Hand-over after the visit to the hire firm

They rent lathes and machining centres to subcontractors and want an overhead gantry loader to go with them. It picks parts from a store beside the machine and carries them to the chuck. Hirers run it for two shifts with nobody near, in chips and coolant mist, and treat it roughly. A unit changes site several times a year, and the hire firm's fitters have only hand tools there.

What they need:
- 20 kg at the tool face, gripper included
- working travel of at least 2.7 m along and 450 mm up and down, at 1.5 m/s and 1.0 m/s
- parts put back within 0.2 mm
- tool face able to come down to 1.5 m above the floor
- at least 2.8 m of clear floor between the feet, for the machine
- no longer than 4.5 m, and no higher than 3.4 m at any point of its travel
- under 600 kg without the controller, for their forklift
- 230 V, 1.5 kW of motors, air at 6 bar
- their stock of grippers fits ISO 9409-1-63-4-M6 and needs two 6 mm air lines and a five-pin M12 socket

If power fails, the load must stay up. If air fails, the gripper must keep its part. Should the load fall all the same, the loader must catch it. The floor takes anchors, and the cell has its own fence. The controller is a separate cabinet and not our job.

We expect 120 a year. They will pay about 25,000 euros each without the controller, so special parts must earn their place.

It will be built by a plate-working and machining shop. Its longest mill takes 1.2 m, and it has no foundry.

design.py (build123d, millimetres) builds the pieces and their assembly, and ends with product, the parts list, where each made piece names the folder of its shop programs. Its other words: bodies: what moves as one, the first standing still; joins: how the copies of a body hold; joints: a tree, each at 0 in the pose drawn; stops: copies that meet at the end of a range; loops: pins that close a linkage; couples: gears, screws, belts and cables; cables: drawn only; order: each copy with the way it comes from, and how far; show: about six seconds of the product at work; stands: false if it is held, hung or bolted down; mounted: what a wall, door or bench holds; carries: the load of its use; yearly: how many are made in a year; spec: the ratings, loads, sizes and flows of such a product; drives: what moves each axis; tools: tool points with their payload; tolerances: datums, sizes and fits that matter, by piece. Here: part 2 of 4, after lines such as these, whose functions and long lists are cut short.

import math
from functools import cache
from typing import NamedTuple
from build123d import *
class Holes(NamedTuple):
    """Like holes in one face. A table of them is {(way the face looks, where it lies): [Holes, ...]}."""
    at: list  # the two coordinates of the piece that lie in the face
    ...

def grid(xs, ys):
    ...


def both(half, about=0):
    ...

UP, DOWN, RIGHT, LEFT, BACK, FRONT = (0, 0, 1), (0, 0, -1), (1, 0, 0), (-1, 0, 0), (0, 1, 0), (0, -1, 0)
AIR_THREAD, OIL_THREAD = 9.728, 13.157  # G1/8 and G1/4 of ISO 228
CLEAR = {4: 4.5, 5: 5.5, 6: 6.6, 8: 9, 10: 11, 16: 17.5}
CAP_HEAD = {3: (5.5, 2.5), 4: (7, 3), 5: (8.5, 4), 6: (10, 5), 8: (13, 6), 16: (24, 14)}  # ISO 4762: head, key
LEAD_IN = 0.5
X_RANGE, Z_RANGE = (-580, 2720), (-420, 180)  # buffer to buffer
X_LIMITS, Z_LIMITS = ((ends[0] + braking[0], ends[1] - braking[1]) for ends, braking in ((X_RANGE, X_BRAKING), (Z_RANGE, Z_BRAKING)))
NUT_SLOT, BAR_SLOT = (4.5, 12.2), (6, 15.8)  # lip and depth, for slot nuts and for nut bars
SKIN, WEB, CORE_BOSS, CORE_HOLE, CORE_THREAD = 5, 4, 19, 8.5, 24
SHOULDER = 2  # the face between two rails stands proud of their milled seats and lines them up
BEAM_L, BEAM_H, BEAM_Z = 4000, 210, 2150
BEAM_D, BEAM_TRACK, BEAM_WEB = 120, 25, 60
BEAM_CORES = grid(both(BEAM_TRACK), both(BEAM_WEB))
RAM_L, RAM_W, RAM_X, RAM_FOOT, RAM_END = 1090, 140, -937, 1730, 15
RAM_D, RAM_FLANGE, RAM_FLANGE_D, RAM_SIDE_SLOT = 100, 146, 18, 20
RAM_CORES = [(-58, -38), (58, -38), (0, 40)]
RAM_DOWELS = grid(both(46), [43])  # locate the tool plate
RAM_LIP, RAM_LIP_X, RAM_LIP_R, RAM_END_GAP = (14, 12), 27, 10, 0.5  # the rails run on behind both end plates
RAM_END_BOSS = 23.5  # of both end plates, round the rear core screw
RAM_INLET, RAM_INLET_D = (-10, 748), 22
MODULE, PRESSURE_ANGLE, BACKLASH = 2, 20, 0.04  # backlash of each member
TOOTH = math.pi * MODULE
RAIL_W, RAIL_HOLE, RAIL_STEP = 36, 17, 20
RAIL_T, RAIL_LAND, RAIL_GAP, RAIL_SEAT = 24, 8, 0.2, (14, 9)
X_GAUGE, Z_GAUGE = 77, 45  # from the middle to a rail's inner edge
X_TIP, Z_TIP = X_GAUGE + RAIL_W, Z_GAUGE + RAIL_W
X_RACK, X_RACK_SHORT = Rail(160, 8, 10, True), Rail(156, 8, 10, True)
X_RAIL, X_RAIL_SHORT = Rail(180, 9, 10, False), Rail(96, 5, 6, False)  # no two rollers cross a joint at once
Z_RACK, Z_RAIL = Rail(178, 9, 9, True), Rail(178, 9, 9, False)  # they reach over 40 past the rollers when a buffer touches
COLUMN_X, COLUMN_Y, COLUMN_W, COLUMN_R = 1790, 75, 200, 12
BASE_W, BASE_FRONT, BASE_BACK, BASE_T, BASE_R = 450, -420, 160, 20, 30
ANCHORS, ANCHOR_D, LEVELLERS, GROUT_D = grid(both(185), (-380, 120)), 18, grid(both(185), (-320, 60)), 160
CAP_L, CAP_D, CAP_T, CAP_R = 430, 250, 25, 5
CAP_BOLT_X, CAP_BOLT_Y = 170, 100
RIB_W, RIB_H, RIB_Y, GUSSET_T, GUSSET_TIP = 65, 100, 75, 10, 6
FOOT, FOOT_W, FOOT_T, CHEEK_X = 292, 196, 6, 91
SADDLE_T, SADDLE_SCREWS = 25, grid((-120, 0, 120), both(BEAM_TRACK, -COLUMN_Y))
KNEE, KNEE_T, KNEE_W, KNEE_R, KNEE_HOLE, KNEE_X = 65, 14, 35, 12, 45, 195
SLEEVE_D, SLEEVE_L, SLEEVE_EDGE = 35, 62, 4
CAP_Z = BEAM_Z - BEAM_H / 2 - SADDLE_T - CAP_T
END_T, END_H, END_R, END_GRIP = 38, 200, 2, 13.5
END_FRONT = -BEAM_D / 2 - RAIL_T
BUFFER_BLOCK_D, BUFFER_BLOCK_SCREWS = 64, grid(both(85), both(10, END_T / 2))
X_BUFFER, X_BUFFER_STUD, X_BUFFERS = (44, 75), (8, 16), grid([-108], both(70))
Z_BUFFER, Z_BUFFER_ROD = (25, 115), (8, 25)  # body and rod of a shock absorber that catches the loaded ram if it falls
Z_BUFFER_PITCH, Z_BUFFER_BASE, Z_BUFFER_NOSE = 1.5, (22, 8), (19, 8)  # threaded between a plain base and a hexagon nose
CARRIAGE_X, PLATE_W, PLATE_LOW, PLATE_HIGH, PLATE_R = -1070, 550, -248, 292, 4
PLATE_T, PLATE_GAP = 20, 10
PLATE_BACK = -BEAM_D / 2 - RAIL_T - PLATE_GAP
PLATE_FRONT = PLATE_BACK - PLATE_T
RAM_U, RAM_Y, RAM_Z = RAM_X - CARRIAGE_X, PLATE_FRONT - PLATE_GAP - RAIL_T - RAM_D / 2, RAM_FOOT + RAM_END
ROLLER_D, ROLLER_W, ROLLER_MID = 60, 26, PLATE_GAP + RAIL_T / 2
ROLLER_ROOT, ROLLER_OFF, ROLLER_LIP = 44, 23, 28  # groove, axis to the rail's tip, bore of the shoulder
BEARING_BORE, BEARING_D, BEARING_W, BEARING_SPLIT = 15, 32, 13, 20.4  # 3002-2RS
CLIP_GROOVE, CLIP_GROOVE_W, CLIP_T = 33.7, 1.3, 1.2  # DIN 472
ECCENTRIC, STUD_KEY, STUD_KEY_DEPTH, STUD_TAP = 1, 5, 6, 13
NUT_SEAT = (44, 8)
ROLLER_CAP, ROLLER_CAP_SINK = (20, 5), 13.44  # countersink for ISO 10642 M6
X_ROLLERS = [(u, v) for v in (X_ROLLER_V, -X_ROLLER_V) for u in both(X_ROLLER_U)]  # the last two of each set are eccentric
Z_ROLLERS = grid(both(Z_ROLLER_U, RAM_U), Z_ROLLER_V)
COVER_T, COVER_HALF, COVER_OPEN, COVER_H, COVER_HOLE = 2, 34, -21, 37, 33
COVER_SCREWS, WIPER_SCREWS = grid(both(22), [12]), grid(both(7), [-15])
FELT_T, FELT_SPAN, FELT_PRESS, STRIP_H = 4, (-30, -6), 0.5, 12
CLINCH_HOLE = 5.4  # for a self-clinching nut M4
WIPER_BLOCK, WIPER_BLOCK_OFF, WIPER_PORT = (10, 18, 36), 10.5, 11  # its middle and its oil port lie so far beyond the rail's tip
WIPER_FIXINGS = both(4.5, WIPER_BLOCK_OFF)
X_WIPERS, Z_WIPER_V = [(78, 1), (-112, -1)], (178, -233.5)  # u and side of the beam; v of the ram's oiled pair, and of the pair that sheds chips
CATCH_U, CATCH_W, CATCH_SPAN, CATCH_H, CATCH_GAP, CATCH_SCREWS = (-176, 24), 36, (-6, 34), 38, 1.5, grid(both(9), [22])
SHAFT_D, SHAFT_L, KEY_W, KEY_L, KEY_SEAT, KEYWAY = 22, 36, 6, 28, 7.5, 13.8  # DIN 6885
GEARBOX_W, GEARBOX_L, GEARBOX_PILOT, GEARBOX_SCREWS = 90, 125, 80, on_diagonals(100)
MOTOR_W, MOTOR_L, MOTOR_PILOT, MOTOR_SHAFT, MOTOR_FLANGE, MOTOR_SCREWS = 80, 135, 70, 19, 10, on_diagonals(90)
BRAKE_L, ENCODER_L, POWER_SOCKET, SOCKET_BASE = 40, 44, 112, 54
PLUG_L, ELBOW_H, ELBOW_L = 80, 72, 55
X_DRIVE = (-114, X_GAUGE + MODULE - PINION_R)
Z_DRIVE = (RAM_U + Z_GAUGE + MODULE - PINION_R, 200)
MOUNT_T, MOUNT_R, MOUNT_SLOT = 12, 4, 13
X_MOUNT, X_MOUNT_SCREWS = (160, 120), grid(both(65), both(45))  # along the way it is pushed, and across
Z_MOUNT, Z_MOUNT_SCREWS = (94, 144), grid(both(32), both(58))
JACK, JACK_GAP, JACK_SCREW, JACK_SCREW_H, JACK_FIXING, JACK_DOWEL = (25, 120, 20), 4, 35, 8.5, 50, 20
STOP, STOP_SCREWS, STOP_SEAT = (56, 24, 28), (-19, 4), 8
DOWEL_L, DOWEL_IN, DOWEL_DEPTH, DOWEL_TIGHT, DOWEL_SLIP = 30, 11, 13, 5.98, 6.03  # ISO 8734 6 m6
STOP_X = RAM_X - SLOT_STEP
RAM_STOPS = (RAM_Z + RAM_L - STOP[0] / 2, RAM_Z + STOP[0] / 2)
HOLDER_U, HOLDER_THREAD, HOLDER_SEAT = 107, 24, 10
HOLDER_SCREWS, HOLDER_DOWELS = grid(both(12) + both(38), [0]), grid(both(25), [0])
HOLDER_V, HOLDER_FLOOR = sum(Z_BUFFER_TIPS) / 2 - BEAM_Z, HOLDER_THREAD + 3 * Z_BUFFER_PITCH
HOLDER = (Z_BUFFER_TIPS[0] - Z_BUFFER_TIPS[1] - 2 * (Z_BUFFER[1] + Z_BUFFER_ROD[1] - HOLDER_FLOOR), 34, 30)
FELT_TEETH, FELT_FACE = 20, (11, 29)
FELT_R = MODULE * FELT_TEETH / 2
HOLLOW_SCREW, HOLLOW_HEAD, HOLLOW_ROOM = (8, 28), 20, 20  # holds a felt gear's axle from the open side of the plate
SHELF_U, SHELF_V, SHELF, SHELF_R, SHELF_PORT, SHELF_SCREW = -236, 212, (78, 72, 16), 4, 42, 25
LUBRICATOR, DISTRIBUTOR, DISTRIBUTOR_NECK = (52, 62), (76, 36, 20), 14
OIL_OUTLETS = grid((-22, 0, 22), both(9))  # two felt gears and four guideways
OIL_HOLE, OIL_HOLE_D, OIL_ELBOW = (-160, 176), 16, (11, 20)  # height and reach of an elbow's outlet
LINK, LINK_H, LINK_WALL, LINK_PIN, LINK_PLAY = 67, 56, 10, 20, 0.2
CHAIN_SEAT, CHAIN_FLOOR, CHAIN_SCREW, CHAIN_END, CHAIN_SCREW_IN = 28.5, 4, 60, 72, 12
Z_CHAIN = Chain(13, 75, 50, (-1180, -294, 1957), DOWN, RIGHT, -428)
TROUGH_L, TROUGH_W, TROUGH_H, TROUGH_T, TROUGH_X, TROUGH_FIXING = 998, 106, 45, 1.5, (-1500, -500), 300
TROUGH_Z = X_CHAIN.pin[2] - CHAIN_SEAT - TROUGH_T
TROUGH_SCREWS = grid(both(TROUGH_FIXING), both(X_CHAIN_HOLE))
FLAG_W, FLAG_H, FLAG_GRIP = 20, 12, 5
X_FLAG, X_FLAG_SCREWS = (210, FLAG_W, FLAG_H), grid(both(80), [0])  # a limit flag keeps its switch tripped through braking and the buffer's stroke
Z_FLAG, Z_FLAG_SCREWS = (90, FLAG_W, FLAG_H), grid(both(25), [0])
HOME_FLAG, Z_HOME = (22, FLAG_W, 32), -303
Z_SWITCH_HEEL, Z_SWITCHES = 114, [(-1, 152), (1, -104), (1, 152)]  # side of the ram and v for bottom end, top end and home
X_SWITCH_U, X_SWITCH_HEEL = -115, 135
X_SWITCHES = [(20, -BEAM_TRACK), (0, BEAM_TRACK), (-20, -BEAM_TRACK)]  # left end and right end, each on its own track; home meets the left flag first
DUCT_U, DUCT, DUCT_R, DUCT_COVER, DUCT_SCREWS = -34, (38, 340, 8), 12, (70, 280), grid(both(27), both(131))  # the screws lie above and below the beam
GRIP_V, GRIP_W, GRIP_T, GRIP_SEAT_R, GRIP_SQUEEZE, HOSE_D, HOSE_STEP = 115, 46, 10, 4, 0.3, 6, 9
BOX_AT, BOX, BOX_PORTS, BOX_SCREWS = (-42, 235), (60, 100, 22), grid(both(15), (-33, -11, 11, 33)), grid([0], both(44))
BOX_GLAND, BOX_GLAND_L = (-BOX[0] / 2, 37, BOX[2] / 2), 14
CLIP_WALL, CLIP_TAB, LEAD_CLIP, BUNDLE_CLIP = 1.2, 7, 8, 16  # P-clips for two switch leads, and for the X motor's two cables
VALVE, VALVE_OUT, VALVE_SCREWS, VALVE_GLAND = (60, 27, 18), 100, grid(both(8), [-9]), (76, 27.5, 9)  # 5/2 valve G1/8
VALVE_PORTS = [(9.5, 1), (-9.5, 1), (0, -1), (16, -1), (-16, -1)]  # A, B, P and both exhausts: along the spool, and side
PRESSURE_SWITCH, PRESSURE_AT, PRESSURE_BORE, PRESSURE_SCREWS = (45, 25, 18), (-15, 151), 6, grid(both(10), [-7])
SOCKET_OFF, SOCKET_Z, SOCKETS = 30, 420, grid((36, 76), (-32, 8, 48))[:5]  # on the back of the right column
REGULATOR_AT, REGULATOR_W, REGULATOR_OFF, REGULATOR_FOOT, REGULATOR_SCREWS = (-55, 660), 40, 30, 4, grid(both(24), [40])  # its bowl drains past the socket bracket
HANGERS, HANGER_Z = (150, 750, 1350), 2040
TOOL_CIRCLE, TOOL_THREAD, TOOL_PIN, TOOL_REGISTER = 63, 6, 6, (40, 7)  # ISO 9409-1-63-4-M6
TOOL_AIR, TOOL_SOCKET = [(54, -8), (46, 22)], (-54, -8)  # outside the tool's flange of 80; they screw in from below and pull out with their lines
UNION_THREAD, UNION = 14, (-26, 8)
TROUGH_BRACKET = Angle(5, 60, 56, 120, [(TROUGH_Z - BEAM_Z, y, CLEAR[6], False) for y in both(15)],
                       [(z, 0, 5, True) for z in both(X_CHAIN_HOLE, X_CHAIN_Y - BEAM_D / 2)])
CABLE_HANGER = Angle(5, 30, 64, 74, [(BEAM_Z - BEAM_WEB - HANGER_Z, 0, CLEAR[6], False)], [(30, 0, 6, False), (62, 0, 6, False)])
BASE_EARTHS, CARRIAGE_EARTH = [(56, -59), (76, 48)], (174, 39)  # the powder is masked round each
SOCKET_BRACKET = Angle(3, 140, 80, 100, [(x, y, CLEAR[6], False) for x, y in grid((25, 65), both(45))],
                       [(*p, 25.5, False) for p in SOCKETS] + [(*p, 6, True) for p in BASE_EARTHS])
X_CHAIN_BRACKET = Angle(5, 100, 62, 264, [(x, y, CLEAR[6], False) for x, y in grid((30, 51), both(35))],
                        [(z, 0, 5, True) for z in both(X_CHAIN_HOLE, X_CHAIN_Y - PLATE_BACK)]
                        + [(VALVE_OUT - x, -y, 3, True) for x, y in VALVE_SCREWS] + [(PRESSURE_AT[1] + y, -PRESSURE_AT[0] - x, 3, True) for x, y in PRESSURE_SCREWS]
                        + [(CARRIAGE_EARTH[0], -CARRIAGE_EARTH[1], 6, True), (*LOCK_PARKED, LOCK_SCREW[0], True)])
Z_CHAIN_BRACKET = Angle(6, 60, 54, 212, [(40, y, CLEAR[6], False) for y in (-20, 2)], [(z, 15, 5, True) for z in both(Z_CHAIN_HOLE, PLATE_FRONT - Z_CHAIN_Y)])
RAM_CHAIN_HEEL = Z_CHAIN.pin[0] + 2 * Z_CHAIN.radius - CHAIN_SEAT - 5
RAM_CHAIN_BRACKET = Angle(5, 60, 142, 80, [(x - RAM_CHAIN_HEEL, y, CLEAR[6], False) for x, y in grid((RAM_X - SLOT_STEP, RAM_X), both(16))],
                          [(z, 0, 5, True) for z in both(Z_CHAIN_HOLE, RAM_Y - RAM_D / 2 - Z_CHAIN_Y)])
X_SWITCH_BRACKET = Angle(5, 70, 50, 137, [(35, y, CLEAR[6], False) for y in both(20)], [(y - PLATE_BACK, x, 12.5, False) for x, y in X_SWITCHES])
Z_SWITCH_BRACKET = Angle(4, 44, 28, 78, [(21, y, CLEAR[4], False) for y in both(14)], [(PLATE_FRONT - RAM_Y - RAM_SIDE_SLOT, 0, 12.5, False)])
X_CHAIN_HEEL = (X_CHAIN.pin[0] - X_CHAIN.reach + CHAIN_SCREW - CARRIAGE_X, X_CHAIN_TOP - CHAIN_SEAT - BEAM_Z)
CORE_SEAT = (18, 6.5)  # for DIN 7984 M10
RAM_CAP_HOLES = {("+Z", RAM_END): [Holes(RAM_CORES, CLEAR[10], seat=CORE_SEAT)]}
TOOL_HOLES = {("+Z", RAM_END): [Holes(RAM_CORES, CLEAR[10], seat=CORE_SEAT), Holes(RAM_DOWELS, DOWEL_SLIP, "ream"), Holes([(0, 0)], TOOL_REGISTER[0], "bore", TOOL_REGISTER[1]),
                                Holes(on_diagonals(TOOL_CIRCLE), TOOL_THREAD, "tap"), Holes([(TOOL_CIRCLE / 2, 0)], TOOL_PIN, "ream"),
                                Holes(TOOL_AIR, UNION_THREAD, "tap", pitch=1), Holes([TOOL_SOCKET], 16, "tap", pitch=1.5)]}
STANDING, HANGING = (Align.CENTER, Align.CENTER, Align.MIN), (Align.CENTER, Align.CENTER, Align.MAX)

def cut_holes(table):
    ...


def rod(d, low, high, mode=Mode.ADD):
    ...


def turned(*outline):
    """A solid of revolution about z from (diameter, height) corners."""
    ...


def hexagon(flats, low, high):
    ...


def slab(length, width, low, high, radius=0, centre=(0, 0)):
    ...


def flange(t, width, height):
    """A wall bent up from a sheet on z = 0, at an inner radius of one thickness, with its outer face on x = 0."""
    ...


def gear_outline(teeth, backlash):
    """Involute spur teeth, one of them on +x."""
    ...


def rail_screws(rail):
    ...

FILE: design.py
def ram_end(side, holes):
    """Its lip at the back takes the blow of the stop block, and is narrow enough to pass the Z guard and gears."""
    depth = RAM_D - RAM_END_GAP
    with BuildPart() as plate:
        with BuildSketch() as outline:
            with Locations((0, -RAM_END_GAP / 2)):
                RectangleRounded(RAM_W, depth, 3)
            with Locations((side * RAM_LIP_X, RAM_D / 2)):
                RectangleRounded(RAM_LIP[0], 2 * RAM_LIP[1], 1.5)
            with Locations(RAM_CORES[-1]):
                Circle(RAM_END_BOSS / 2)
            for x in (side * RAM_LIP_X, 0):
                fillet(outline.vertices().sort_by_distance((x, depth - RAM_D / 2))[:2], RAM_LIP_R)
        extrude(amount=RAM_END)
        cut_holes(holes)
    return plate.part


def make_ram_cap():
    return ram_end(-1, RAM_CAP_HOLES)


def make_tool_plate():
    radius = TOOL_REGISTER[0] / 2
    with BuildPart() as plate:
        add(ram_end(1, TOOL_HOLES))
        with Locations((0, 0, RAM_END)):
            Cone(radius, radius + LEAD_IN, LEAD_IN, align=HANGING, mode=Mode.SUBTRACT)
    return plate.part


# ---------------------------------------------------------------- Bent sheet

def angle_bracket(angle):
    """The foot lies on z = 0 and runs along +x from the heel; the leg stands up at the heel."""
    with BuildPart() as bracket:
        with Locations((2 * angle.t, 0, 0)):
            Box(angle.foot - 2 * angle.t, angle.width, angle.t, align=(Align.MIN, Align.CENTER, Align.MIN))
        add(flange(angle.t, angle.width, angle.leg))
        cut_holes({("-Z", 0): [Holes([(x, y)], d) for x, y, d, _ in angle.foot_holes], ("-X", 0): [Holes([(y, z)], d) for z, y, d, _ in angle.leg_holes]})
    return bracket.part


def make_trough_bracket():
    return angle_bracket(TROUGH_BRACKET)


def make_cable_hanger():
    return angle_bracket(CABLE_HANGER)


def make_socket_bracket():
    return angle_bracket(SOCKET_BRACKET)


def make_x_chain_bracket():
    return angle_bracket(X_CHAIN_BRACKET)


def make_z_chain_bracket():
    return angle_bracket(Z_CHAIN_BRACKET)


def make_ram_chain_bracket():
    return angle_bracket(RAM_CHAIN_BRACKET)


def make_x_switch_bracket():
    return angle_bracket(X_SWITCH_BRACKET)


def make_z_switch_bracket():
    return angle_bracket(Z_SWITCH_BRACKET)


def make_chain_trough():
    with BuildPart() as trough:
        Box(TROUGH_L, TROUGH_W - 4 * TROUGH_T, TROUGH_T, align=STANDING)
        with Locations(*TROUGH_SCREWS):
            Hole(CLEAR[6] / 2)
        with Locations(*[Location((0, side * TROUGH_W / 2), -90 * side) for side in both(1)]):
            add(flange(TROUGH_T, TROUGH_L, TROUGH_H))
    return trough.part


# ---------------------------------------------------------------- Bought: fasteners and bearings

def make_low_head_screw():
    with BuildPart() as screw:
        rod(10, -30, 0)
        rod(16, 0, 6)
        add(hexagon(7, 1.5, 6), mode=Mode.SUBTRACT)
    return screw.part


def make_clinch_nut():
    with BuildPart() as nut:
        rod(CLINCH_HOLE, -0.9, 0)
        rod(7.9, 0, 2)
        Hole(2)
    return nut.part


def make_cap_screw(d, length):
    head, key = CAP_HEAD[d]
    with BuildPart() as screw:
        rod(d, -length, 0)
        rod(head, 0, d)
        add(hexagon(key, 0.45 * d, d), mode=Mode.SUBTRACT)
    return screw.part


def make_button_screw(d, length):
    with BuildPart() as screw:
        add(turned((0, -length), (d, -length), (d, 0), (1.9 * d, 0), (1.9 * d, 0.1 * d), (1.5 * d, 0.36 * d), (0.8 * d, 0.55 * d), (0, 0.55 * d)))
        add(hexagon(d / 2 + 0.5, 0.2 * d, d), mode=Mode.SUBTRACT)
    return screw.part


def make_contact_screw(screw, d, length):
    """A captive serrated washer under its head cuts through paint."""
    with BuildPart() as whole:
        with Locations((0, 0, 0.7)):
            add(screw(d, length))
        rod(1.9 * d + 0.5, 0, 0.7)
    return whole.part


def make_countersunk_screw(d, length):
    with BuildPart() as screw:
        add(turned((0, -length), (d, -length), (d, -0.62 * d), (2.24 * d, 0), (0, 0)))
        add(hexagon(4, -3, 0), mode=Mode.SUBTRACT)
    return screw.part


def make_hexagon_screw(d, length, flats, head):
    with BuildPart() as screw:
        rod(d, -length, 0)
        add(hexagon(flats, 0, head))
    return screw.part


def make_nut(d, flats, height, insert=0):
    with BuildPart() as nut:
        add(hexagon(flats, 0, height))
        if insert:
            rod(flats - 1.5, height, height + insert)
        Hole(d / 2)
    return nut.part


def make_washer(bore, d, t):
    with BuildPart() as washer:
        rod(d, 0, t)
        Hole(bore / 2)
    return washer.part


def make_dowel():
    with BuildPart() as pin:
        rod(6, 0, DOWEL_L)
        chamfer(pin.edges().filter_by(GeomType.CIRCLE), 0.6)
    return pin.part


def make_key():
    with BuildPart() as key:
        with BuildSketch():
            SlotOverall(KEY_L, KEY_W)
        extrude(amount=KEY_W)
    return key.part


def make_slot_nut(d):
    """Its shoulders bear on z = 0, and the slot runs along x."""
    half = [(4.35, -6.4), (6.75, -4), (6.75, 0), (3.9, 0), (3.9, 1.2)]
    with BuildPart() as nut:
        with BuildSketch(Plane.YZ.offset(-8)):
            Polygon(*half, *[(-y, z) for y, z in half[::-1]], align=None)
        extrude(amount=22)
        Hole(d / 2)
    return nut.part


def make_bearing_inner_ring():
    return make_washer(BEARING_BORE, BEARING_SPLIT, BEARING_W)


def make_bearing_outer_ring():
    with BuildPart() as ring:
        rod(BEARING_D, 0, BEARING_W)
        Hole(BEARING_SPLIT / 2 + 0.02)  # balls, cage and seals count with this ring
        for low in (0, BEARING_W - 0.3):
            rod(ROLLER_LIP - 0.5, low, low + 0.3, Mode.SUBTRACT)  # the seals lie below the faces
    return ring.part


def make_circlip():
    with BuildPart() as ring:
        with BuildSketch():
            Circle(CLIP_GROOVE / 2)
            with Locations((0, -0.6)):
                Circle(CLIP_GROOVE / 2 - 2.6, mode=Mode.SUBTRACT)
            with Locations(*grid(both(5.8), [-12.7])):
                Circle(2.5)
                Circle(1.25, mode=Mode.SUBTRACT)
            Rectangle(6.8, CLIP_GROOVE, align=(Align.CENTER, Align.MAX), mode=Mode.SUBTRACT)
        extrude(amount=CLIP_T)
    return ring.part


def make_buffer(size, thread, stud):
    d, height = size
    with BuildPart() as buffer:
        add(turned((0, -stud), (thread, -stud), (thread, 0), (d, 0), (d, 0.6 * height), (0.65 * d, height), (0, height)))
    return buffer.part


def make_z_buffer():
    """Stands on its base; the nose is the fixed stop at the end of the stroke."""
    d, length = Z_BUFFER
    with BuildPart() as absorber:
        rod(Z_BUFFER_BASE[0], 0, Z_BUFFER_BASE[1])
        rod(d, Z_BUFFER_BASE[1], length - Z_BUFFER_NOSE[1])
        add(hexagon(Z_BUFFER_NOSE[0], length - Z_BUFFER_NOSE[1], length))
        rod(Z_BUFFER_ROD[0], length, length + Z_BUFFER_ROD[1])  # run out, and one with the body
    return absorber.part


# ---------------------------------------------------------------- Bought: drives

def make_gearbox_housing():
    """Output flange on z = 0: bearing case, ring gear and motor adapter."""
    with BuildPart() as housing:
        add(slab(GEARBOX_W, GEARBOX_W, 0, 28, 8))
        add(slab(GEARBOX_W - 2, GEARBOX_W - 2, 28, 68, 14))
        add(slab(GEARBOX_W, GEARBOX_W, 68, GEARBOX_L, 8))
        add(turned((0, -10), (GEARBOX_PILOT - 1, -10), (GEARBOX_PILOT - 0.03, -9.5), (GEARBOX_PILOT - 0.03, 0), (0, 0)))
        for d, low, high in ((35.04, -10, 28), (76, 27.95, 66.05), (40.04, 66, 88), (56, 87.95, GEARBOX_L), (MOTOR_PILOT, GEARBOX_L - 4, GEARBOX_L)):
            rod(d, low, high, Mode.SUBTRACT)
        cut_holes({("-Z", 0): [Holes(GEARBOX_SCREWS, 6, "tap", 17)], ("+Z", GEARBOX_L): [Holes(MOTOR_SCREWS, 6, "tap", 14)],
                   ("+X", GEARBOX_W / 2): [Holes([(15, GEARBOX_L - 16)], 10, depth=25)]})
    return housing.part


def make_gearbox_output():
    """Output shaft, planet carrier and its three planets."""
    end = -MOUNT_T - SHAFT_L
    with BuildPart() as carrier:
        add(turned((0, end), (SHAFT_D - 1, end), (SHAFT_D - 0.02, end + LEAD_IN), (SHAFT_D - 0.02, -MOUNT_T), (35, -MOUNT_T), (35, 28), (70, 28), (70, 38), (0, 38)))
        with PolarLocations(22.5, 3):
            rod(29.6, 39, 59)
            rod(12, 38, 60)
        rod(70, 60, 65)
        for low, high in ((35, 38), (60, 65)):
            rod(18, low, high, Mode.SUBTRACT)
        with BuildSketch(Plane.YZ.offset(KEY_SEAT)), Locations((0, end + SHAFT_L / 2)):
            SlotOverall(KEY_L, KEY_W, rotation=90)
        extrude(amount=KEY_W, mode=Mode.SUBTRACT)
        cut_holes({("-Z", end): [Holes([(0, 0)], 8, "tap", 23)]})
    return carrier.part


def make_gearbox_input():
    """Sun gear, journal and clamp hub."""
    with BuildPart() as hub:
        for d, low, high in ((15, 37, 68), (40, 67, 88), (48, 88, GEARBOX_L - 8)):
            rod(d, low, high)
        rod(MOTOR_SHAFT, GEARBOX_L - 36, GEARBOX_L, Mode.SUBTRACT)
        with Locations((0, 20, GEARBOX_L - 16)):
            Box(1.5, 30, 20, mode=Mode.SUBTRACT)
    return hub.part


def motor_section(low, high):
    """A square frame with its corners fluted for the flange screws."""
    with BuildPart() as frame:
        with BuildSketch(Plane.XY.offset(low)):
            Rectangle(MOTOR_W, MOTOR_W)
            with GridLocations(MOTOR_W, MOTOR_W, 2, 2):
                RectangleRounded(31, 31, 7, mode=Mode.SUBTRACT)
        extrude(amount=high - low)
        chamfer(frame.edges().group_by(Axis.Z)[-1], 1)
    return frame.part


def motor_socket(height):
    """An M23 socket that stands on the +y side."""
    with Locations(Plane((0, 0, height), z_dir=BACK)):
        add(slab(32, 32, MOTOR_W / 2 - 6, SOCKET_BASE, 4))
        rod(23, SOCKET_BASE, SOCKET_BASE + 12)


def make_motor_stator():
    """Flange on z = 0, with the wound stator and both bearing shields."""
    with BuildPart() as stator:
        add(slab(MOTOR_W, MOTOR_W, 0, MOTOR_FLANGE, 6))
        for low, high in ((MOTOR_FLANGE, 24), (24, 92), (92, MOTOR_L)):
            add(motor_section(low, high))
        add(turned((0, -3), (MOTOR_PILOT - 1, -3), (MOTOR_PILOT - 0.03, -2.5), (MOTOR_PILOT - 0.03, 0), (0, 0)))
        motor_socket(POWER_SOCKET)
        rod(20.04, -3, MOTOR_L, Mode.SUBTRACT)
        rod(45, 19.95, MOTOR_L - 19.95, Mode.SUBTRACT)
        cut_holes({("+Z", MOTOR_FLANGE): [Holes(MOTOR_SCREWS, CLEAR[6])]})
    return stator.part


def make_motor_rotor(tail):
    """Shaft with its magnet core; the tail runs through the brake into the encoder."""
    with BuildPart() as rotor:
        for d, low, high in ((MOTOR_SHAFT, -35, -3), (20, -3, MOTOR_L - 1), (44, 20, MOTOR_L - 20), (12, MOTOR_L - 1, MOTOR_L + tail + 20)):
            rod(d, low, high)
        chamfer(rotor.edges().sort_by(Axis.Z)[0], LEAD_IN)
    return rotor.part


def make_motor_brake():
    with BuildPart() as brake:
        add(motor_section(0, BRAKE_L))
        Hole(6.2)
    return brake.part


def make_motor_encoder():
    with BuildPart() as encoder:
        with BuildSketch() as outline:
            Rectangle(MOTOR_W - 2, MOTOR_W - 2)
            chamfer(outline.vertices(), 24)
        extrude(amount=ENCODER_L)
        fillet(encoder.edges().group_by(Axis.Z)[-1], 4)
        motor_socket(ENCODER_L / 2)
        add(slab(36, 14, ENCODER_L - 0.6, ENCODER_L, 2), mode=Mode.SUBTRACT)
        rod(12.4, 0, 22, Mode.SUBTRACT)
    return encoder.part


def make_power_plug():
    with BuildPart() as plug:
        add(turned((23, 0), (34, 0), (34, 20), (30, 20), (30, 58), (33, 58), (33, 70), (20, PLUG_L), (0, PLUG_L), (0, 13), (23, 13)))
    return plug.part


def make_encoder_plug():
    with BuildPart() as plug:
        add(turned((23, 0), (30, 0), (30, 20), (27, 20), (27, ELBOW_H + 12), (20, ELBOW_H + 16), (0, ELBOW_H + 16), (0, 13), (23, 13)))
        with Locations(Plane((0, 0, ELBOW_H), z_dir=RIGHT)):
            add(turned((0, 0), (21, 0), (21, 36), (13, ELBOW_L), (0, ELBOW_L)))
    return plug.part


# ---------------------------------------------------------------- Bought: energy chains

def link_turn(chain):
    """The most that one link turns on the next, in degrees."""
    return math.degrees(2 * math.asin(LINK / 2 / chain.radius))


def chain_cheeks(chain, start, end, pin, eye):
    """Both side walls from x = start to end. The inner layer carries the pin, the outer one the eye; the chain bends toward +y."""
    inner, middle, outer = chain.inside / 2, (chain.inside + LINK_WALL) / 2, chain.inside / 2 + LINK_WALL
    with BuildPart() as cheeks:
        with BuildSketch(Plane.XY.offset(inner)):
            with Locations(((start + end) / 2, 0)):
                Rectangle(end - start, LINK_H)
            with Locations(*[(x, 0) for x in (pin, eye) if x is not None]):
                Circle(LINK_H / 2)
        extrude(amount=LINK_WALL)
        for x, way, low in ((pin, -1, middle - LINK_PLAY / 2), (eye, 1, inner)):
            if x is not None:
                with BuildSketch(Plane.XY.offset(low)), Locations((x, 0)):  # the room that the neighbour sweeps
                    Rectangle(16, 2 * LINK_H)
                    for turn in (0, way * (link_turn(chain) + 2)):
                        with Locations(Rot(Z=turn) * Pos(way * LINK / 2, 0)):
                            SlotCenterToCenter(LINK, LINK_H + 1)
                extrude(amount=(LINK_WALL + LINK_PLAY) / 2, mode=Mode.SUBTRACT)
        if pin is not None:
            rod(LINK_PIN - LINK_PLAY, inner, outer)
            chamfer(cheeks.edges().group_by(Axis.Z)[-1].sort_by_distance((0, 0, outer))[0], 1.5)
        if eye is not None:
            with Locations((eye, 0)):
                Hole(LINK_PIN / 2)
        mirror(about=Plane.XY)
    return cheeks.part


def make_chain_link(chain, dividers=()):
    with BuildPart() as link:
        add(chain_cheeks(chain, 0, LINK, 0, LINK))
        with Locations(*grid([LINK / 2], both(22))):
            Box(14, 5, chain.inside)
        for z in dividers:
            with Locations((LINK / 2, 0, z)):
                Box(10, 40, 2)
    return link.part


def make_chain_end(chain, way):
    """way is -1 for the fixed end, which has its floor outside the bend, and 1 for the moving end, which has it inside."""
    with BuildPart() as end:
        add(chain_cheeks(chain, 0, CHAIN_END, 0, None) if way > 0 else chain_cheeks(chain, -CHAIN_END, 0, None, 0))
        with Locations((way * (CHAIN_END - 18), way * (CHAIN_SEAT - CHAIN_FLOOR / 2))):
            Box(36, CHAIN_FLOOR, chain.inside + 2 * LINK_WALL)
            teeth = round(chain.inside / 10)
            with Locations(*[(way * 22, 0, 10 * (k - (teeth - 1) / 2)) for k in range(teeth)]):  # the comb that the cables are tied to
                Box(12, CHAIN_FLOOR, 5)
        cut_holes({("+Y" if way > 0 else "-Y", way * CHAIN_SEAT): [Holes(grid([way * CHAIN_SCREW], both(chain.inside / 2 - CHAIN_SCREW_IN)), CLEAR[5])]})
    return end.part


# ---------------------------------------------------------------- Bought: oil, air and electrics

def make_felt_gear():
    with BuildPart() as gear:
        extrude(Plane.XY.offset(FELT_FACE[0]) * gear_outline(FELT_TEETH, 0.1), amount=FELT_FACE[1] - FELT_FACE[0], dir=UP)
        Hole(6.05)
    return gear.part


def make_felt_gear_axle():
    low, high = FELT_FACE
    with BuildPart() as axle:
        add(hexagon(17, 0, low - 0.1))
        rod(12, 0, high + 0.1)
        rod(20, high + 0.1, high + 1.5)
        rod(HOLLOW_SCREW[0], 0, 10, Mode.SUBTRACT)
        rod(3, 0, ROLLER_MID, Mode.SUBTRACT)
        with Locations(Plane((0, 0, ROLLER_MID - 2), z_dir=RIGHT)):
            Hole(1)
    return axle.part


def make_hollow_screw():
    with BuildPart() as screw:
        add(make_hexagon_screw(*HOLLOW_SCREW, 13, HOLLOW_HEAD))
        rod(6, HOLLOW_HEAD - 7, HOLLOW_HEAD, Mode.SUBTRACT)
        Hole(1.5)
    return screw.part


def make_lubricator():
    d, height = LUBRICATOR
    with BuildPart() as cartridge:
        add(turned((0, -7), (OIL_THREAD, -7), (OIL_THREAD, 0), (d - 8, 0), (d, 5), (d, height - 16), (d - 3, height - 16), (d - 3, height - 6), (d - 14, height), (0, height)))
        rod(4, -7, 5, Mode.SUBTRACT)
    return cartridge.part


def make_oil_distributor():
    """Hangs by its inlet nipple from z = 0."""
    low = -DISTRIBUTOR_NECK - DISTRIBUTOR[2]
    with BuildPart() as block:
        rod(OIL_THREAD, 0, 7)
        add(hexagon(17, -DISTRIBUTOR_NECK, 0))
        add(slab(*DISTRIBUTOR[:2], low, -DISTRIBUTOR_NECK, 3))
        rod(4, -DISTRIBUTOR_NECK, 7, Mode.SUBTRACT)
        cut_holes({("-Z", low): [Holes(OIL_OUTLETS, 6, "tap", 7)]})
    return block.part


def make_push_in_fitting(tube, thread, length, flats, height):
    with BuildPart() as fitting:
        rod(thread, -length, 0)
        add(hexagon(flats, 0, 5))
        rod(tube + 5.8, 5, height)
        rod(tube, 2, height, Mode.SUBTRACT)
        Hole(0.375 * tube)
    return fitting.part


def make_oil_elbow():
    height, reach = OIL_ELBOW
    with BuildPart() as elbow:
        rod(6, -5, 0)
        add(hexagon(10, 0, 5))
        rod(10, 5, 17)
        with Locations(Plane((0, 0, height), z_dir=RIGHT)):
            rod(9, 0, reach)
            rod(4, 8, reach, Mode.SUBTRACT)
            rod(2, 0, 8, Mode.SUBTRACT)
        rod(2.5, -5, 13, Mode.SUBTRACT)
    return elbow.part


def make_air_valve():
    """Lies on its side, with the spool along x and the coil at +x."""
    with BuildPart() as valve:
        add(slab(*VALVE[:2], 0, VALVE[2], 1))
        add(slab(103, 25, 0.3, VALVE[2] - 0.3, 1, (16.5, 0)))  # end cover, pilot and coil
        add(slab(25, 27, 1, VALVE[2] - 1, 1, (55.5, 25)))  # plug
        with Locations(Plane(VALVE_GLAND, z_dir=LEFT)):
            rod(13, 0, 12)
        cut_holes({("+Z", VALVE[2]): [Holes(VALVE_SCREWS, 3.3)]})
        for x, side in VALVE_PORTS:
            cut_holes({("+Y" if side > 0 else "-Y", side * VALVE[1] / 2): [Holes([(x, VALVE[2] / 2)], AIR_THREAD, depth=8)]})
    return valve.part


def make_silencer():
    with BuildPart() as silencer:
        rod(AIR_THREAD, -6, 0)
        add(hexagon(12, 0, 5))
        rod(6.5, -6, 3, Mode.SUBTRACT)
    return silencer.part


def make_filter_regulator():
    """Its bracket lies on z = 0, with y up; the air passes along x."""
    half = REGULATOR_W / 2
    with BuildPart() as unit:
        add(slab(64, 64, 0, REGULATOR_FOOT, 4, (0, half)))
        add(slab(REGULATOR_W, REGULATOR_W, REGULATOR_FOOT, REGULATOR_OFF + half, 3))
        rod(REGULATOR_W - 2, REGULATOR_OFF + half, REGULATOR_OFF + half + 16)  # gauge
        with Locations(Plane((0, 0, REGULATOR_OFF), z_dir=BACK)):
            add(turned((0, -95), (10, -95), (10, -85), (34, -75), (34, 0), (28, 0), (28, 60), (24, 64), (0, 64)))  # drain, bowl and knob
        cut_holes({("+Z", REGULATOR_FOOT): [Holes(REGULATOR_SCREWS, CLEAR[6])]})
        cut_holes({face: [Holes([(0, REGULATOR_OFF)], AIR_THREAD, depth=8)] for face in (("-X", -half), ("+X", half))})
    return unit.part


def make_pressure_switch():
    """The air passes along x, between two push-in ports."""
    half = PRESSURE_SWITCH[0] / 2
    with BuildPart() as switch:
        add(slab(*PRESSURE_SWITCH[:2], 0, PRESSURE_SWITCH[2], 1))
        with Locations(Plane((0, PRESSURE_BORE, PRESSURE_SWITCH[2] / 2), z_dir=RIGHT)):
            for low in (-half, half - 16):
                rod(8, low, low + 16, Mode.SUBTRACT)
            Hole(3)
        cut_holes({("+Z", PRESSURE_SWITCH[2]): [Holes(PRESSURE_SCREWS, 3.3)]})
    return switch.part


def make_tool_union():
    """Takes a hose at each end; its inner end passes through the tapped hole."""
    low, high = UNION
    with BuildPart() as union:
        rod(12, low, high)
        rod(UNION_THREAD, -RAM_END, 0)
        add(hexagon(17, 0, 4))
        for start in (low, high - 15):
            rod(HOSE_D, start, start + 15, Mode.SUBTRACT)
        Hole(2.25)
    return union.part


def make_proximity_switch(length):
    """Its sensing face lies on z = 0."""
    with BuildPart() as switch:
        add(turned((0, 0), (10.5, 0), (10.5, 2), (12, 2), (12, length - 6), (8, length - 6), (6, length), (0, length)))
    return switch.part


def make_sensor_box():
    with BuildPart() as box:
        add(slab(*BOX[:2], 0, BOX[2], 6))
        with Locations(Plane(BOX_GLAND, z_dir=LEFT)):
            rod(14, 0, BOX_GLAND_L)
        cut_holes({("+Z", BOX[2]): [Holes(BOX_SCREWS, CLEAR[4]), Holes(BOX_PORTS, 12, depth=10)]})
    return box.part


def make_sensor_plug(tail):
    with BuildPart() as plug:
        add(turned((0, -8), (12, -8), (12, 0), (15, 0), (15, 10), (13, 10), (13, 24), (tail, 32), (0, 32)))
    return plug.part


def make_base_socket():
    with BuildPart() as socket:
        add(turned((0, -8), (19, -8), (19, -26), (23, -26), (23, -12), (25, -12), (25, 0), (32, 0), (32, 4), (26, 4), (26, 40), (18, 50), (0, 50)))
        with Locations((9, 0, -16)):
            Box(2, 2, 16)  # key
    return socket.part


def make_tool_socket():
    with BuildPart() as socket:
        rod(13, -RAM_END - 12, 0)
        rod(16, -RAM_END, 0)
        add(hexagon(19, 0, 5))
        rod(12, -4, 5, Mode.SUBTRACT)
        rod(8, -4, 4)
    return socket.part


def make_earth_lug():
    with BuildPart() as lug:
        rod(12, 0, 1)
        add(slab(10, 5, 0, 1, centre=(8, 0)))
        with Locations(Plane((0, 0, 3), z_dir=RIGHT)):
            rod(5.8, 11, 22)
        Hole(3.2)
    return lug.part


def clip_eye(d):
    """The middle of a P-clip's loop: from its screw, and above its seat."""
    return (d / 2 + CLIP_TAB, d / 2 + CLIP_WALL)


def make_cable_clip(d):
    with BuildPart() as clip:
        with BuildSketch(Plane.XZ):
            with Locations((-5, 0)):
                Rectangle(clip_eye(d)[0] + 5, 2 * CLIP_WALL, align=Align.MIN)
            with Locations(clip_eye(d)):
                Circle(d / 2 + CLIP_WALL)
                Circle(d / 2, mode=Mode.SUBTRACT)
        extrude(amount=5, both=True)
        Hole(CLEAR[4] / 2)
    return clip.part

def make_grommet():
    with BuildPart() as grommet:
        add(turned((17, 2), (26, 2), (26, 0), (RAM_INLET_D, 0), (RAM_INLET_D, -SKIN), (25, -SKIN), (23, -SKIN - 2), (17, -SKIN - 2)))
    return grommet.part


# ---------------------------------------------------------------- Where each copy lies, in the order of assembly

PLACES, BODIES, ORDER, JOINS, JOINTS, COUPLES, LOOPS = {}, {"frame": []}, [], [], [], [], []


def at(point, z=UP, x=RIGHT):
    return Plane(point, x_dir=x, z_dir=z).location


def front(u, v, x=RIGHT):
    """On the carriage plate's front."""
    return at((CARRIAGE_X + u, PLATE_FRONT, BEAM_Z + v), FRONT, x)


def back(u, v, x=LEFT):
    """On the carriage plate's back."""
    return at((CARRIAGE_X + u, PLATE_BACK, BEAM_Z + v), BACK, x)


def edge(u, v, out, x):
    """On an edge of the carriage plate."""
    return at((CARRIAGE_X + u, PLATE_BACK - PLATE_T / 2, BEAM_Z + v), out, x)


def on(place, points, height=0):
    return [place * Pos(x, y, height) for x, y in points]


def raised(places, height):
    return [place * Pos(0, 0, height) for place in places]


def behind(place, depth):
    """On the far side of a wall, looking the other way."""
    return place * Pos(0, 0, -depth) * Rot(180, 0, 0)


def spot(place, x=0, y=0, z=0):
    return [round(c, 3) for c in (place * Pos(x, y, z)).position]


def facing(place, way=UP):
    return [round(c, 6) for c in (place * Pos(*way)).position - place.position]


def copy_of(piece, body, place):
    PLACES.setdefault(piece, []).append(place)
    BODIES.setdefault(body, []).append(f"{piece}-{len(PLACES[piece])}")
    return BODIES[body][-1]


def step(names, way, travel):
    ORDER.append({"put": names, "from": list(way), "travel": travel})
    return names


def put(piece, body, places, way=None, travel=60):
    """Fits copies from the given way, or else each along its own axis."""
    names, lots = [copy_of(piece, body, place) for place in places], {}
    for name, place in zip(names, places):
        lots.setdefault(tuple(way or facing(place)), []).append(name)
    for side, lot in lots.items():
        step(lot, side, travel)
    return names


def put_group(name, since, way, travel):
    """The steps from since on are done on the bench, and what they build is fitted as one."""
    ORDER[since:] = [{"group": name, "steps": ORDER[since:]}]
    step(["@" + name], way, travel)


def slot_nuts(body, mouths, along):
    """Slides nuts (piece, mouth of the slot) in from the end of an extrusion, the farthest first."""
    for piece, place in sorted(mouths, key=lambda nut: nut[1].position.dot(Vector(along))):
        put(piece, body, [at(spot(place, z=-NUT_SLOT[0]), facing(place), along)], along, BEAM_L if body == "frame" else RAM_L)


def foot_holes(angle, place):
    return on(place, [hole[:2] for hole in angle.foot_holes])


def leg_holes(angle, place):
    """On the leg's outer face, looking out of it."""
    return [place * at((0, y, z), LEFT, UP) for z, y, *_ in angle.leg_holes]


def put_bracket(piece, body, angle, place, screw="Bracket screw"):
    put(piece, body, [place])
    put(screw, body, raised(foot_holes(angle, place), angle.t))


def in_mesh(centre, toward, along, gap, radius):
    """The way a tooth points to stand in a rack that has a gap at the given distance along it."""
    turn = math.remainder(gap - Vector(centre).dot(Vector(along)), TOOTH) / radius
    return Vector(toward) * math.cos(turn) + Vector(along) * math.sin(turn)


def turns(body, place, drive, between, **words):
    """A wheel or shaft on the carriage that turns with another joint."""
    JOINTS.append({"name": body, "type": "hinge", "on": "carriage", "moves": body, "at": spot(place), "axis": BACK})
    COUPLES.append({"follows": body, "drive": drive, "between": between, **words})


JOINTS.append({"name": "X", "type": "slide", "on": "frame", "moves": "carriage", "at": spot(back(0, 0), z=ROLLER_MID), "axis": RIGHT, "range": X_RANGE})
JOINTS.append({"name": "Z", "type": "slide", "on": "carriage", "moves": "ram", "at": spot(front(RAM_U, 0), z=ROLLER_MID), "axis": UP, "range": Z_RANGE})
X_START = -(3 * X_RACK.pitches + X_RACK_SHORT.pitches) * TOOTH / 2
Z_START = RAM_Z + (RAM_L - Z_RACK.pitches * TOOTH) / 2
MESH = {"X": (UP, RIGHT, X_START), "Z": (RIGHT, UP, Z_START)}  # toward the rack, along it, its first gap
SADDLES = [at((x, COLUMN_Y, CAP_Z + CAP_T)) for x in both(COLUMN_X)]
TROUGH_BRACKETS = [at((x, BEAM_D / 2, TROUGH_Z), BACK, DOWN) for middle in TROUGH_X for x in both(TROUGH_FIXING, middle)]
CABLE_HANGERS = [at((x, BEAM_D / 2, HANGER_Z), BACK, UP) for x in HANGERS]
X_FLAGS = [at((CARRIAGE_X + X_SWITCH_U + u + limit + side * X_FLAG[0] / 2, y, BEAM_Z + BEAM_H / 2)) for (u, y), limit, side in zip(X_SWITCHES, X_LIMITS, both(1))]
SOCKET_SHELF = at((COLUMN_X + SOCKET_OFF, COLUMN_Y + COLUMN_W / 2, SOCKET_Z), BACK, UP)
BASE_PORTS = [behind(place, SOCKET_BRACKET.t) for place in leg_holes(SOCKET_BRACKET, SOCKET_SHELF)]
CHAIN_SHELF = at((CARRIAGE_X + X_CHAIN_HEEL[0], PLATE_BACK, BEAM_Z + X_CHAIN_HEEL[1]))
AIR_VALVE = CHAIN_SHELF * at((0, VALVE_OUT, 0), UP, FRONT)
AIR_PORTS = [AIR_VALVE * at((x, side * VALVE[1] / 2, VALVE[2] / 2), (0, side, 0), UP) for x, side in VALVE_PORTS]
PRESSURE_SEAT = CHAIN_SHELF * Pos(*PRESSURE_AT)
PRESSURE_PORTS = [PRESSURE_SEAT * at((side * PRESSURE_SWITCH[0] / 2, PRESSURE_BORE, PRESSURE_SWITCH[2] / 2), (side, 0, 0), UP) for side in (1, -1)]  # in, out
REGULATOR = at((COLUMN_X + REGULATOR_AT[0], COLUMN_Y + COLUMN_W / 2, REGULATOR_AT[1]), BACK, LEFT)
REGULATOR_PORTS = [REGULATOR * at((side * REGULATOR_W / 2, 0, REGULATOR_OFF), (side, 0, 0), UP) for side in (1, -1)]  # in, out
EARTH_LUGS = [*[at(spot(port), UP, way) for port, way in zip(BASE_PORTS[5:], (BACK, RIGHT))], CHAIN_SHELF * Pos(CARRIAGE_EARTH[1], CARRIAGE_EARTH[0]),
              at(spot(foot_holes(CABLE_HANGER, CABLE_HANGERS[-1])[0], z=CABLE_HANGER.t), BACK)]  # two on the column, carriage, beam
SENSOR_PORTS = on(back(*BOX_AT), BOX_PORTS, BOX[2])
OIL_PORT = at((CARRIAGE_X + SHELF_U, PLATE_FRONT - SHELF_PORT, BEAM_Z + SHELF_V))
TOOL_PLATE = at((RAM_X, RAM_Y, RAM_Z), DOWN, LEFT)


def weld_column(x, name):
    """MIG fillet welds throughout."""
    since, floor = len(ORDER), at((x, COLUMN_Y, 0))
    base, = put("Base plate", "frame", [floor])
    tube, = put("Column", "frame", raised([floor], BASE_T))
    cap, = put("Cap plate", "frame", raised([floor], CAP_Z))
    ribs = [put("Cap rib", "frame", [floor * at((side * COLUMN_W / 2, y - side * GUSSET_T / 2, CAP_Z), (0, side, 0), (side, 0, 0))], (side, 0, 0))[0]
            for side, y in grid(both(1), both(RIB_Y))]
    cheeks = put("Foot cheek", "frame", [floor * at((u + GUSSET_T / 2, -COLUMN_W / 2, BASE_T), LEFT, FRONT) for u in both(CHEEK_X)], FRONT)
    slope, = put("Foot plate", "frame", [floor * Pos(0, -(COLUMN_W + FOOT) / 2, BASE_T + FOOT / 2) * Rot(45, 0, 0)])
    JOINS.extend([a, b, "weld"] for a, b in grid([tube], [base, cap]) + grid(ribs, [tube, cap]) + grid(cheeks, [tube, base, slope]))
    put_group(name, since, UP, 100)
    put("Levelling nut", "frame", on(floor, LEVELLERS, BASE_T))
    put("Levelling screw", "frame", on(floor, LEVELLERS, 50))


def build_beam():
    since = len(ORDER)
    put("Beam", "frame", [at((-BEAM_L / 2, 0, BEAM_Z), RIGHT, BACK)])
    lengths = []
    for k in range(4):
        rack, rail, tail = (X_RACK, X_RAIL, "") if k < 3 else (X_RACK_SHORT, X_RAIL_SHORT, " short")
        upper = at((X_START + k * X_RACK.pitches * TOOTH, -BEAM_D / 2, BEAM_Z + X_GAUGE), FRONT)
        lower = at((X_START + (k * X_RAIL.pitches + rail.pitches) * TOOTH, -BEAM_D / 2, BEAM_Z - X_GAUGE), FRONT, LEFT)
        lengths += [("X rack" + tail, rack, upper), ("X rail" + tail, rail, lower)]
        put("X nut bar", "frame", on(upper, grid([rack.first * TOOTH], both(X_GAUGE + RAIL_HOLE, -X_GAUGE)), -BAR_SLOT[0]), RIGHT, BEAM_L)
    lay_rails(lengths[::2] + lengths[1::2], "frame")
    knees = [at((x, BEAM_D / 2, BEAM_Z - BEAM_H / 2), RIGHT, BACK) for middle in both(COLUMN_X) for x in both(KNEE_X, middle)]
    under = [behind(place, 0) for saddle in SADDLES for place in on(saddle, SADDLE_SCREWS, SADDLE_T)]
    rear = [at(spot(knee, y=KNEE_HOLE), BACK) for knee in knees]
    brackets = [hole for angle, place in grid([TROUGH_BRACKET], TROUGH_BRACKETS) + grid([CABLE_HANGER], CABLE_HANGERS) for hole in foot_holes(angle, place)]
    flags = [hole for flag in X_FLAGS for hole in on(flag, X_FLAG_SCREWS)]
    slot_nuts("frame", grid(["Slot nut M8"], under + rear) + grid(["Slot nut M6"], flags) + grid(["Earthing slot nut"], brackets), RIGHT)
    put("Saddle", "frame", SADDLES, DOWN)
    put("Saddle screw", "frame", raised(under, KNEE_T))
    put("Beam bracket", "frame", raised(knees, -KNEE_W / 2), BACK)
    put("Saddle screw", "frame", raised(rear, KNEE_T))
    put("Mount screw", "frame", [at(spot(knee, KNEE_HOLE, KNEE_T)) for knee in knees])
    put_group("beam", since, UP, 100)
    sleeves = [behind(place, CAP_T) for saddle in SADDLES for place in on(saddle, grid(both(CAP_BOLT_X), [-CAP_BOLT_Y]))]
    washers = [place for saddle in SADDLES for place in on(saddle, grid(both(CAP_BOLT_X), [CAP_BOLT_Y]), SADDLE_T)]
    put("Cap washer", "frame", washers)
    put("Cap bolt", "frame", raised(washers, 3))
    put("Clamp sleeve", "frame", sleeves)
    put("Clamp bolt", "frame", raised(sleeves, SLEEVE_L), travel=120)


def lay_rails(lengths, body):
    for piece, rail, place in lengths:
        put(piece, body, [place])
        put("Rail screw", body, on(place, rail_screws(rail), RAIL_T - RAIL_SEAT[1]))


def fit_roller(axis, k, seat, rail):
    since, body, eccentric = len(ORDER), f"{axis} roller {k + 1}", k > 1
    middle, low, high = (seat * Pos(0, 0, ROLLER_MID + z) for z in (0, *both(BEARING_W / 2)))
    roller, = put("V roller", body, [middle])
    outer, _ = step([copy_of("Bearing outer ring", body, low), copy_of("Bearing inner ring", "carriage", low)], facing(seat), 30)
    put("Circlip", body, [high])
    put("Eccentric stud" if eccentric else "Roller stud", "carriage", [seat], facing(seat, DOWN))
    put("Roller cap", "carriage", [high])
    put("Roller cap screw", "carriage", raised([high], ROLLER_CAP[1]))
    put_group(body, since, facing(seat), 60)
    nut_seat = behind(seat * Pos(ECCENTRIC * eccentric, 0), PLATE_T - NUT_SEAT[1])
    put("Stud washer", "carriage", [nut_seat])
    put("Stud locknut", "carriage", raised([nut_seat], 2.5))
    JOINS.append([outer, roller, "press"])
    turns(body, middle, axis, [roller, rail], friction=True)  # an X roller runs on all four butted lengths; one is named


def fit_wiper(pad):
    put("Wiper felt", "carriage", [pad], travel=20)
    put("Wiper strip", "carriage", raised([pad], FELT_T), travel=20)
    put("Cover screw", "carriage", on(pad, WIPER_SCREWS, FELT_T + COVER_T), travel=20)


def fit_wiper_block(seat, side, outlet):
    """The felt lies on the given side. An oiled block has an elbow on the other, with its outlet the given way."""
    since = len(ORDER)
    block, = put("Wiper block", "carriage", [seat])
    fit_wiper(seat * at((side * WIPER_BLOCK[0] / 2, ROLLER_OFF, ROLLER_MID), (side, 0, 0), (0, 0, -side)))
    if outlet:
        put("Oil elbow", "carriage", [at(spot(seat, -side * WIPER_BLOCK[0] / 2, WIPER_PORT, ROLLER_MID), facing(seat, (-side, 0, 0)), outlet)])
    put_group(block.lower(), since, facing(seat), 60)
    put("Wiper screw", "carriage", [behind(place, PLATE_T) for place in on(seat, grid([0], WIPER_FIXINGS))])


def fit_roller_cover(u, v):
    seat = back(u, v, LEFT if v > 0 else RIGHT)
    side = -1 if u * v > 0 else 1
    pad = seat * at((side * COVER_HALF, 0, ROLLER_MID), (side, 0, 0), (0, 0, -side))
    since = len(ORDER)
    cover, = put("Roller cover", "carriage", [seat])
    JOINS.extend([nut, cover, "press"] for nut in put("Clinch nut", "carriage", [behind(place, COVER_T) for place in on(pad, WIPER_SCREWS)], travel=10))
    put_group(cover.lower(), since, BACK, 60)
    put("Cover screw", "carriage", on(seat, COVER_SCREWS, COVER_T))
    fit_wiper(pad)


def fit_felt_gear(axis, seat, way):
    """Gear and axle slide in from the plate's nearest edge, with the carriage on its rails."""
    body = f"{axis} felt gear"
    wheel = at(spot(seat), facing(seat), in_mesh(spot(seat), *MESH[axis], FELT_R))
    axle, gear = copy_of("Felt gear axle", "carriage", seat), copy_of("Felt gear", body, wheel)
    ORDER.append({"put": [axle, gear], "path": [[-3 * MODULE * c for c in MESH[axis][0]], [80 * c for c in way]]})
    put("Hollow screw", "carriage", [behind(seat, PLATE_T)])
    put("Oil elbow", "carriage", [behind(seat, PLATE_T + HOLLOW_HEAD)])
    turns(body, seat * Pos(0, 0, ROLLER_MID), axis, [gear, f"{axis} rack-1"], ratio=-math.degrees(1 / FELT_R))  # on X it meshes with all four lengths; one is named


def fit_z_buffers():
    seat = front(HOLDER_U, HOLDER_V, UP)
    put("Dowel", "carriage", on(seat, HOLDER_DOWELS, -DOWEL_IN))  # they take the blow, each shut in between two blind holes
    since = len(ORDER)
    put("Z buffer holder", "carriage", [seat])
    put("Z buffer", "carriage", [seat * at((side * (HOLDER[0] / 2 - HOLDER_FLOOR), 0, HOLDER[2] / 2), (side, 0, 0), UP) for side in (1, -1)], travel=40)
    put_group("Z buffers", since, FRONT, 60)
    put("Block screw", "carriage", on(seat, HOLDER_SCREWS, HOLDER[2] - HOLDER_SEAT))


def fit_jack_block(seat, mount):
    block = seat * Pos(-mount[0] / 2 - JACK_GAP - JACK[0] / 2, 0)
    name, = put("Jack block", "carriage", [block])
    JOINS.extend([pin, name, "press"] for pin in put("Dowel", "carriage", on(block, grid([0], both(JACK_DOWEL)), -DOWEL_IN)))
    put("Block screw", "carriage", on(block, grid([0], both(JACK_FIXING)), JACK[2] - 7))
    nuts = [block * at((-JACK[0] / 2, y, JACK_SCREW_H), LEFT, BACK) for y in both(JACK_SCREW)]
    put("Jack nut", "carriage", nuts, travel=10)
    put("Jack screw", "carriage", raised(nuts, 40 - JACK[0] - JACK_GAP), travel=36)


def build_carriage():
    since = len(ORDER)
    put("Carriage plate", "carriage", raised([front(0, 0)], -PLATE_T))
    fit_jack_block(front(*X_DRIVE, UP), X_MOUNT)
    fit_jack_block(back(*Z_DRIVE, RIGHT), Z_MOUNT)
    for k, (u, v) in enumerate(Z_ROLLERS):
        fit_roller("Z", k, front(u, v, UP), "Z rack-1" if u > RAM_U else "Z rail-1")
    for k, (u, v) in enumerate(X_ROLLERS):
        fit_roller_cover(u, v)
        fit_roller("X", k, back(u, v, RIGHT), f"X {'rack' if v > 0 else 'rail'}-{1 + (u > 0)}")
    for u, side in X_WIPERS:
        fit_wiper_block(back(u, side * X_TIP, (-side, 0, 0)), -1, (0, 0, side))
    for v, side in grid(Z_WIPER_V, both(1)):
        fit_wiper_block(front(RAM_U + side * Z_TIP, v, (0, 0, -side)), side, BACK if v > 0 else None)
    fit_z_buffers()
    for u in CATCH_U:
        put("Rail catch", "carriage", [back(u, X_TIP)])
        put("Block screw", "carriage", on(back(u, X_TIP), CATCH_SCREWS, PLATE_T))
    put("Cord grip", "carriage", [back(DUCT_U, v - GRIP_T / 2) * at((0, 0, 0), BACK) for v in both(GRIP_V)], BACK)
    put("Duct cover", "carriage", [back(DUCT_U, 0)])
    put("Cover screw", "carriage", on(back(DUCT_U, 0), DUCT_SCREWS, COVER_T))
    put_group("carriage", since, LEFT, 1300)


def close_beam():
    for side in both(1):
        end = at((side * BEAM_L / 2, 0, BEAM_Z), (side, 0, 0), BACK)
        put("End plate", "frame", [end])
        put("Core screw", "frame", on(end, BEAM_CORES, END_GRIP))
        since = len(ORDER)
        block, = put("Buffer block", "frame", [end])
        put("X buffer", "frame", [behind(place, 0) for place in on(end, X_BUFFERS)])
        put_group(block.lower(), since, FRONT, 60)
        put("Buffer block screw", "frame", [end * at((END_FRONT - BUFFER_BLOCK_D, y, z), LEFT, UP) for y, z in BUFFER_BLOCK_SCREWS], travel=90)
    fit_flags("X limit flag", "frame", X_FLAGS, X_FLAG_SCREWS)


def fit_flags(piece, body, places, screws=((0, 0),)):
    put(piece, body, places)
    put("Bracket screw", body, [hole for place in places for hole in on(place, screws, FLAG_GRIP)])


def fit_ram_stop(z, way):
    block = at((STOP_X, RAM_Y + RAM_D / 2 + SHOULDER, z), BACK, way)
    for x in STOP_SCREWS[::-1]:
        put("Slot nut M6", "ram", [block * Pos(x, 0, -NUT_SLOT[0])], facing(block, LEFT))
    put("Stop block", "ram", [block])
    put("Block screw", "ram", on(block, grid(STOP_SCREWS, [0]), STOP[2] - STOP_SEAT))


def build_ram():
    since, seat = len(ORDER), RAM_Y + RAM_D / 2
    put("Ram", "ram", [at((RAM_X, RAM_Y, RAM_Z))])
    lengths = [("Z rack", Z_RACK, at((RAM_X + Z_GAUGE, seat, Z_START), BACK, UP)), ("Z rail", Z_RAIL, at((RAM_X - Z_GAUGE, seat, Z_START + Z_RAIL.pitches * TOOTH), BACK, DOWN))]
    put("Z nut bar", "ram", [place * Pos(*rail_screws(rail)[0], -BAR_SLOT[0]) for _, rail, place in lengths], UP, RAM_L)
    lay_rails(lengths, "ram")
    middles = (Z_LIMITS[0] - Z_FLAG[0] / 2, Z_LIMITS[1] + Z_FLAG[0] / 2, Z_HOME)
    *flags, home = [at((RAM_X + side * RAM_W / 2, RAM_Y + RAM_SIDE_SLOT, BEAM_Z + v - z), (side, 0, 0), UP) for (side, v), z in zip(Z_SWITCHES, middles)]
    bracket = at((RAM_CHAIN_HEEL, RAM_Y - RAM_D / 2, Z_CHAIN.pin[2] - Z_CHAIN.reach + CHAIN_SCREW), FRONT)
    slot_nuts("ram", grid(["Slot nut M6"], [hole for flag in flags for hole in on(flag, Z_FLAG_SCREWS)] + [home] + foot_holes(RAM_CHAIN_BRACKET, bracket)), UP)
    fit_flags("Z limit flag", "ram", flags, Z_FLAG_SCREWS)
    fit_flags("Z home flag", "ram", [home])
    put_bracket("Ram chain bracket", "ram", RAM_CHAIN_BRACKET, bracket)
    put("Grommet", "ram", [at((RAM_X - RAM_W / 2, RAM_Y + RAM_INLET[0], RAM_Z + RAM_INLET[1]), LEFT, UP)], travel=15)
    fit_ram_stop(RAM_STOPS[0], DOWN)
    cap = at((RAM_X, RAM_Y, RAM_Z + RAM_L))
    put("Ram cap", "ram", [cap])
    put("Core screw", "ram", on(cap, RAM_CORES, RAM_END - CORE_SEAT[1]))
    JOINS.extend([pin, "Ram-1", "press"] for pin in put("Dowel", "ram", on(TOOL_PLATE, RAM_DOWELS, DOWEL_IN - DOWEL_L)))
    put_group("ram", since, UP, 750)
    fit_ram_stop(RAM_STOPS[1], UP)
    put("Tool plate", "ram", [TOOL_PLATE])
    put("Core screw", "ram", on(TOOL_PLATE, RAM_CORES, RAM_END - CORE_SEAT[1]))
    put("Tool union", "ram", on(TOOL_PLATE, TOOL_AIR, RAM_END))
    put("Tool socket", "ram", on(TOOL_PLATE, [TOOL_SOCKET], RAM_END))
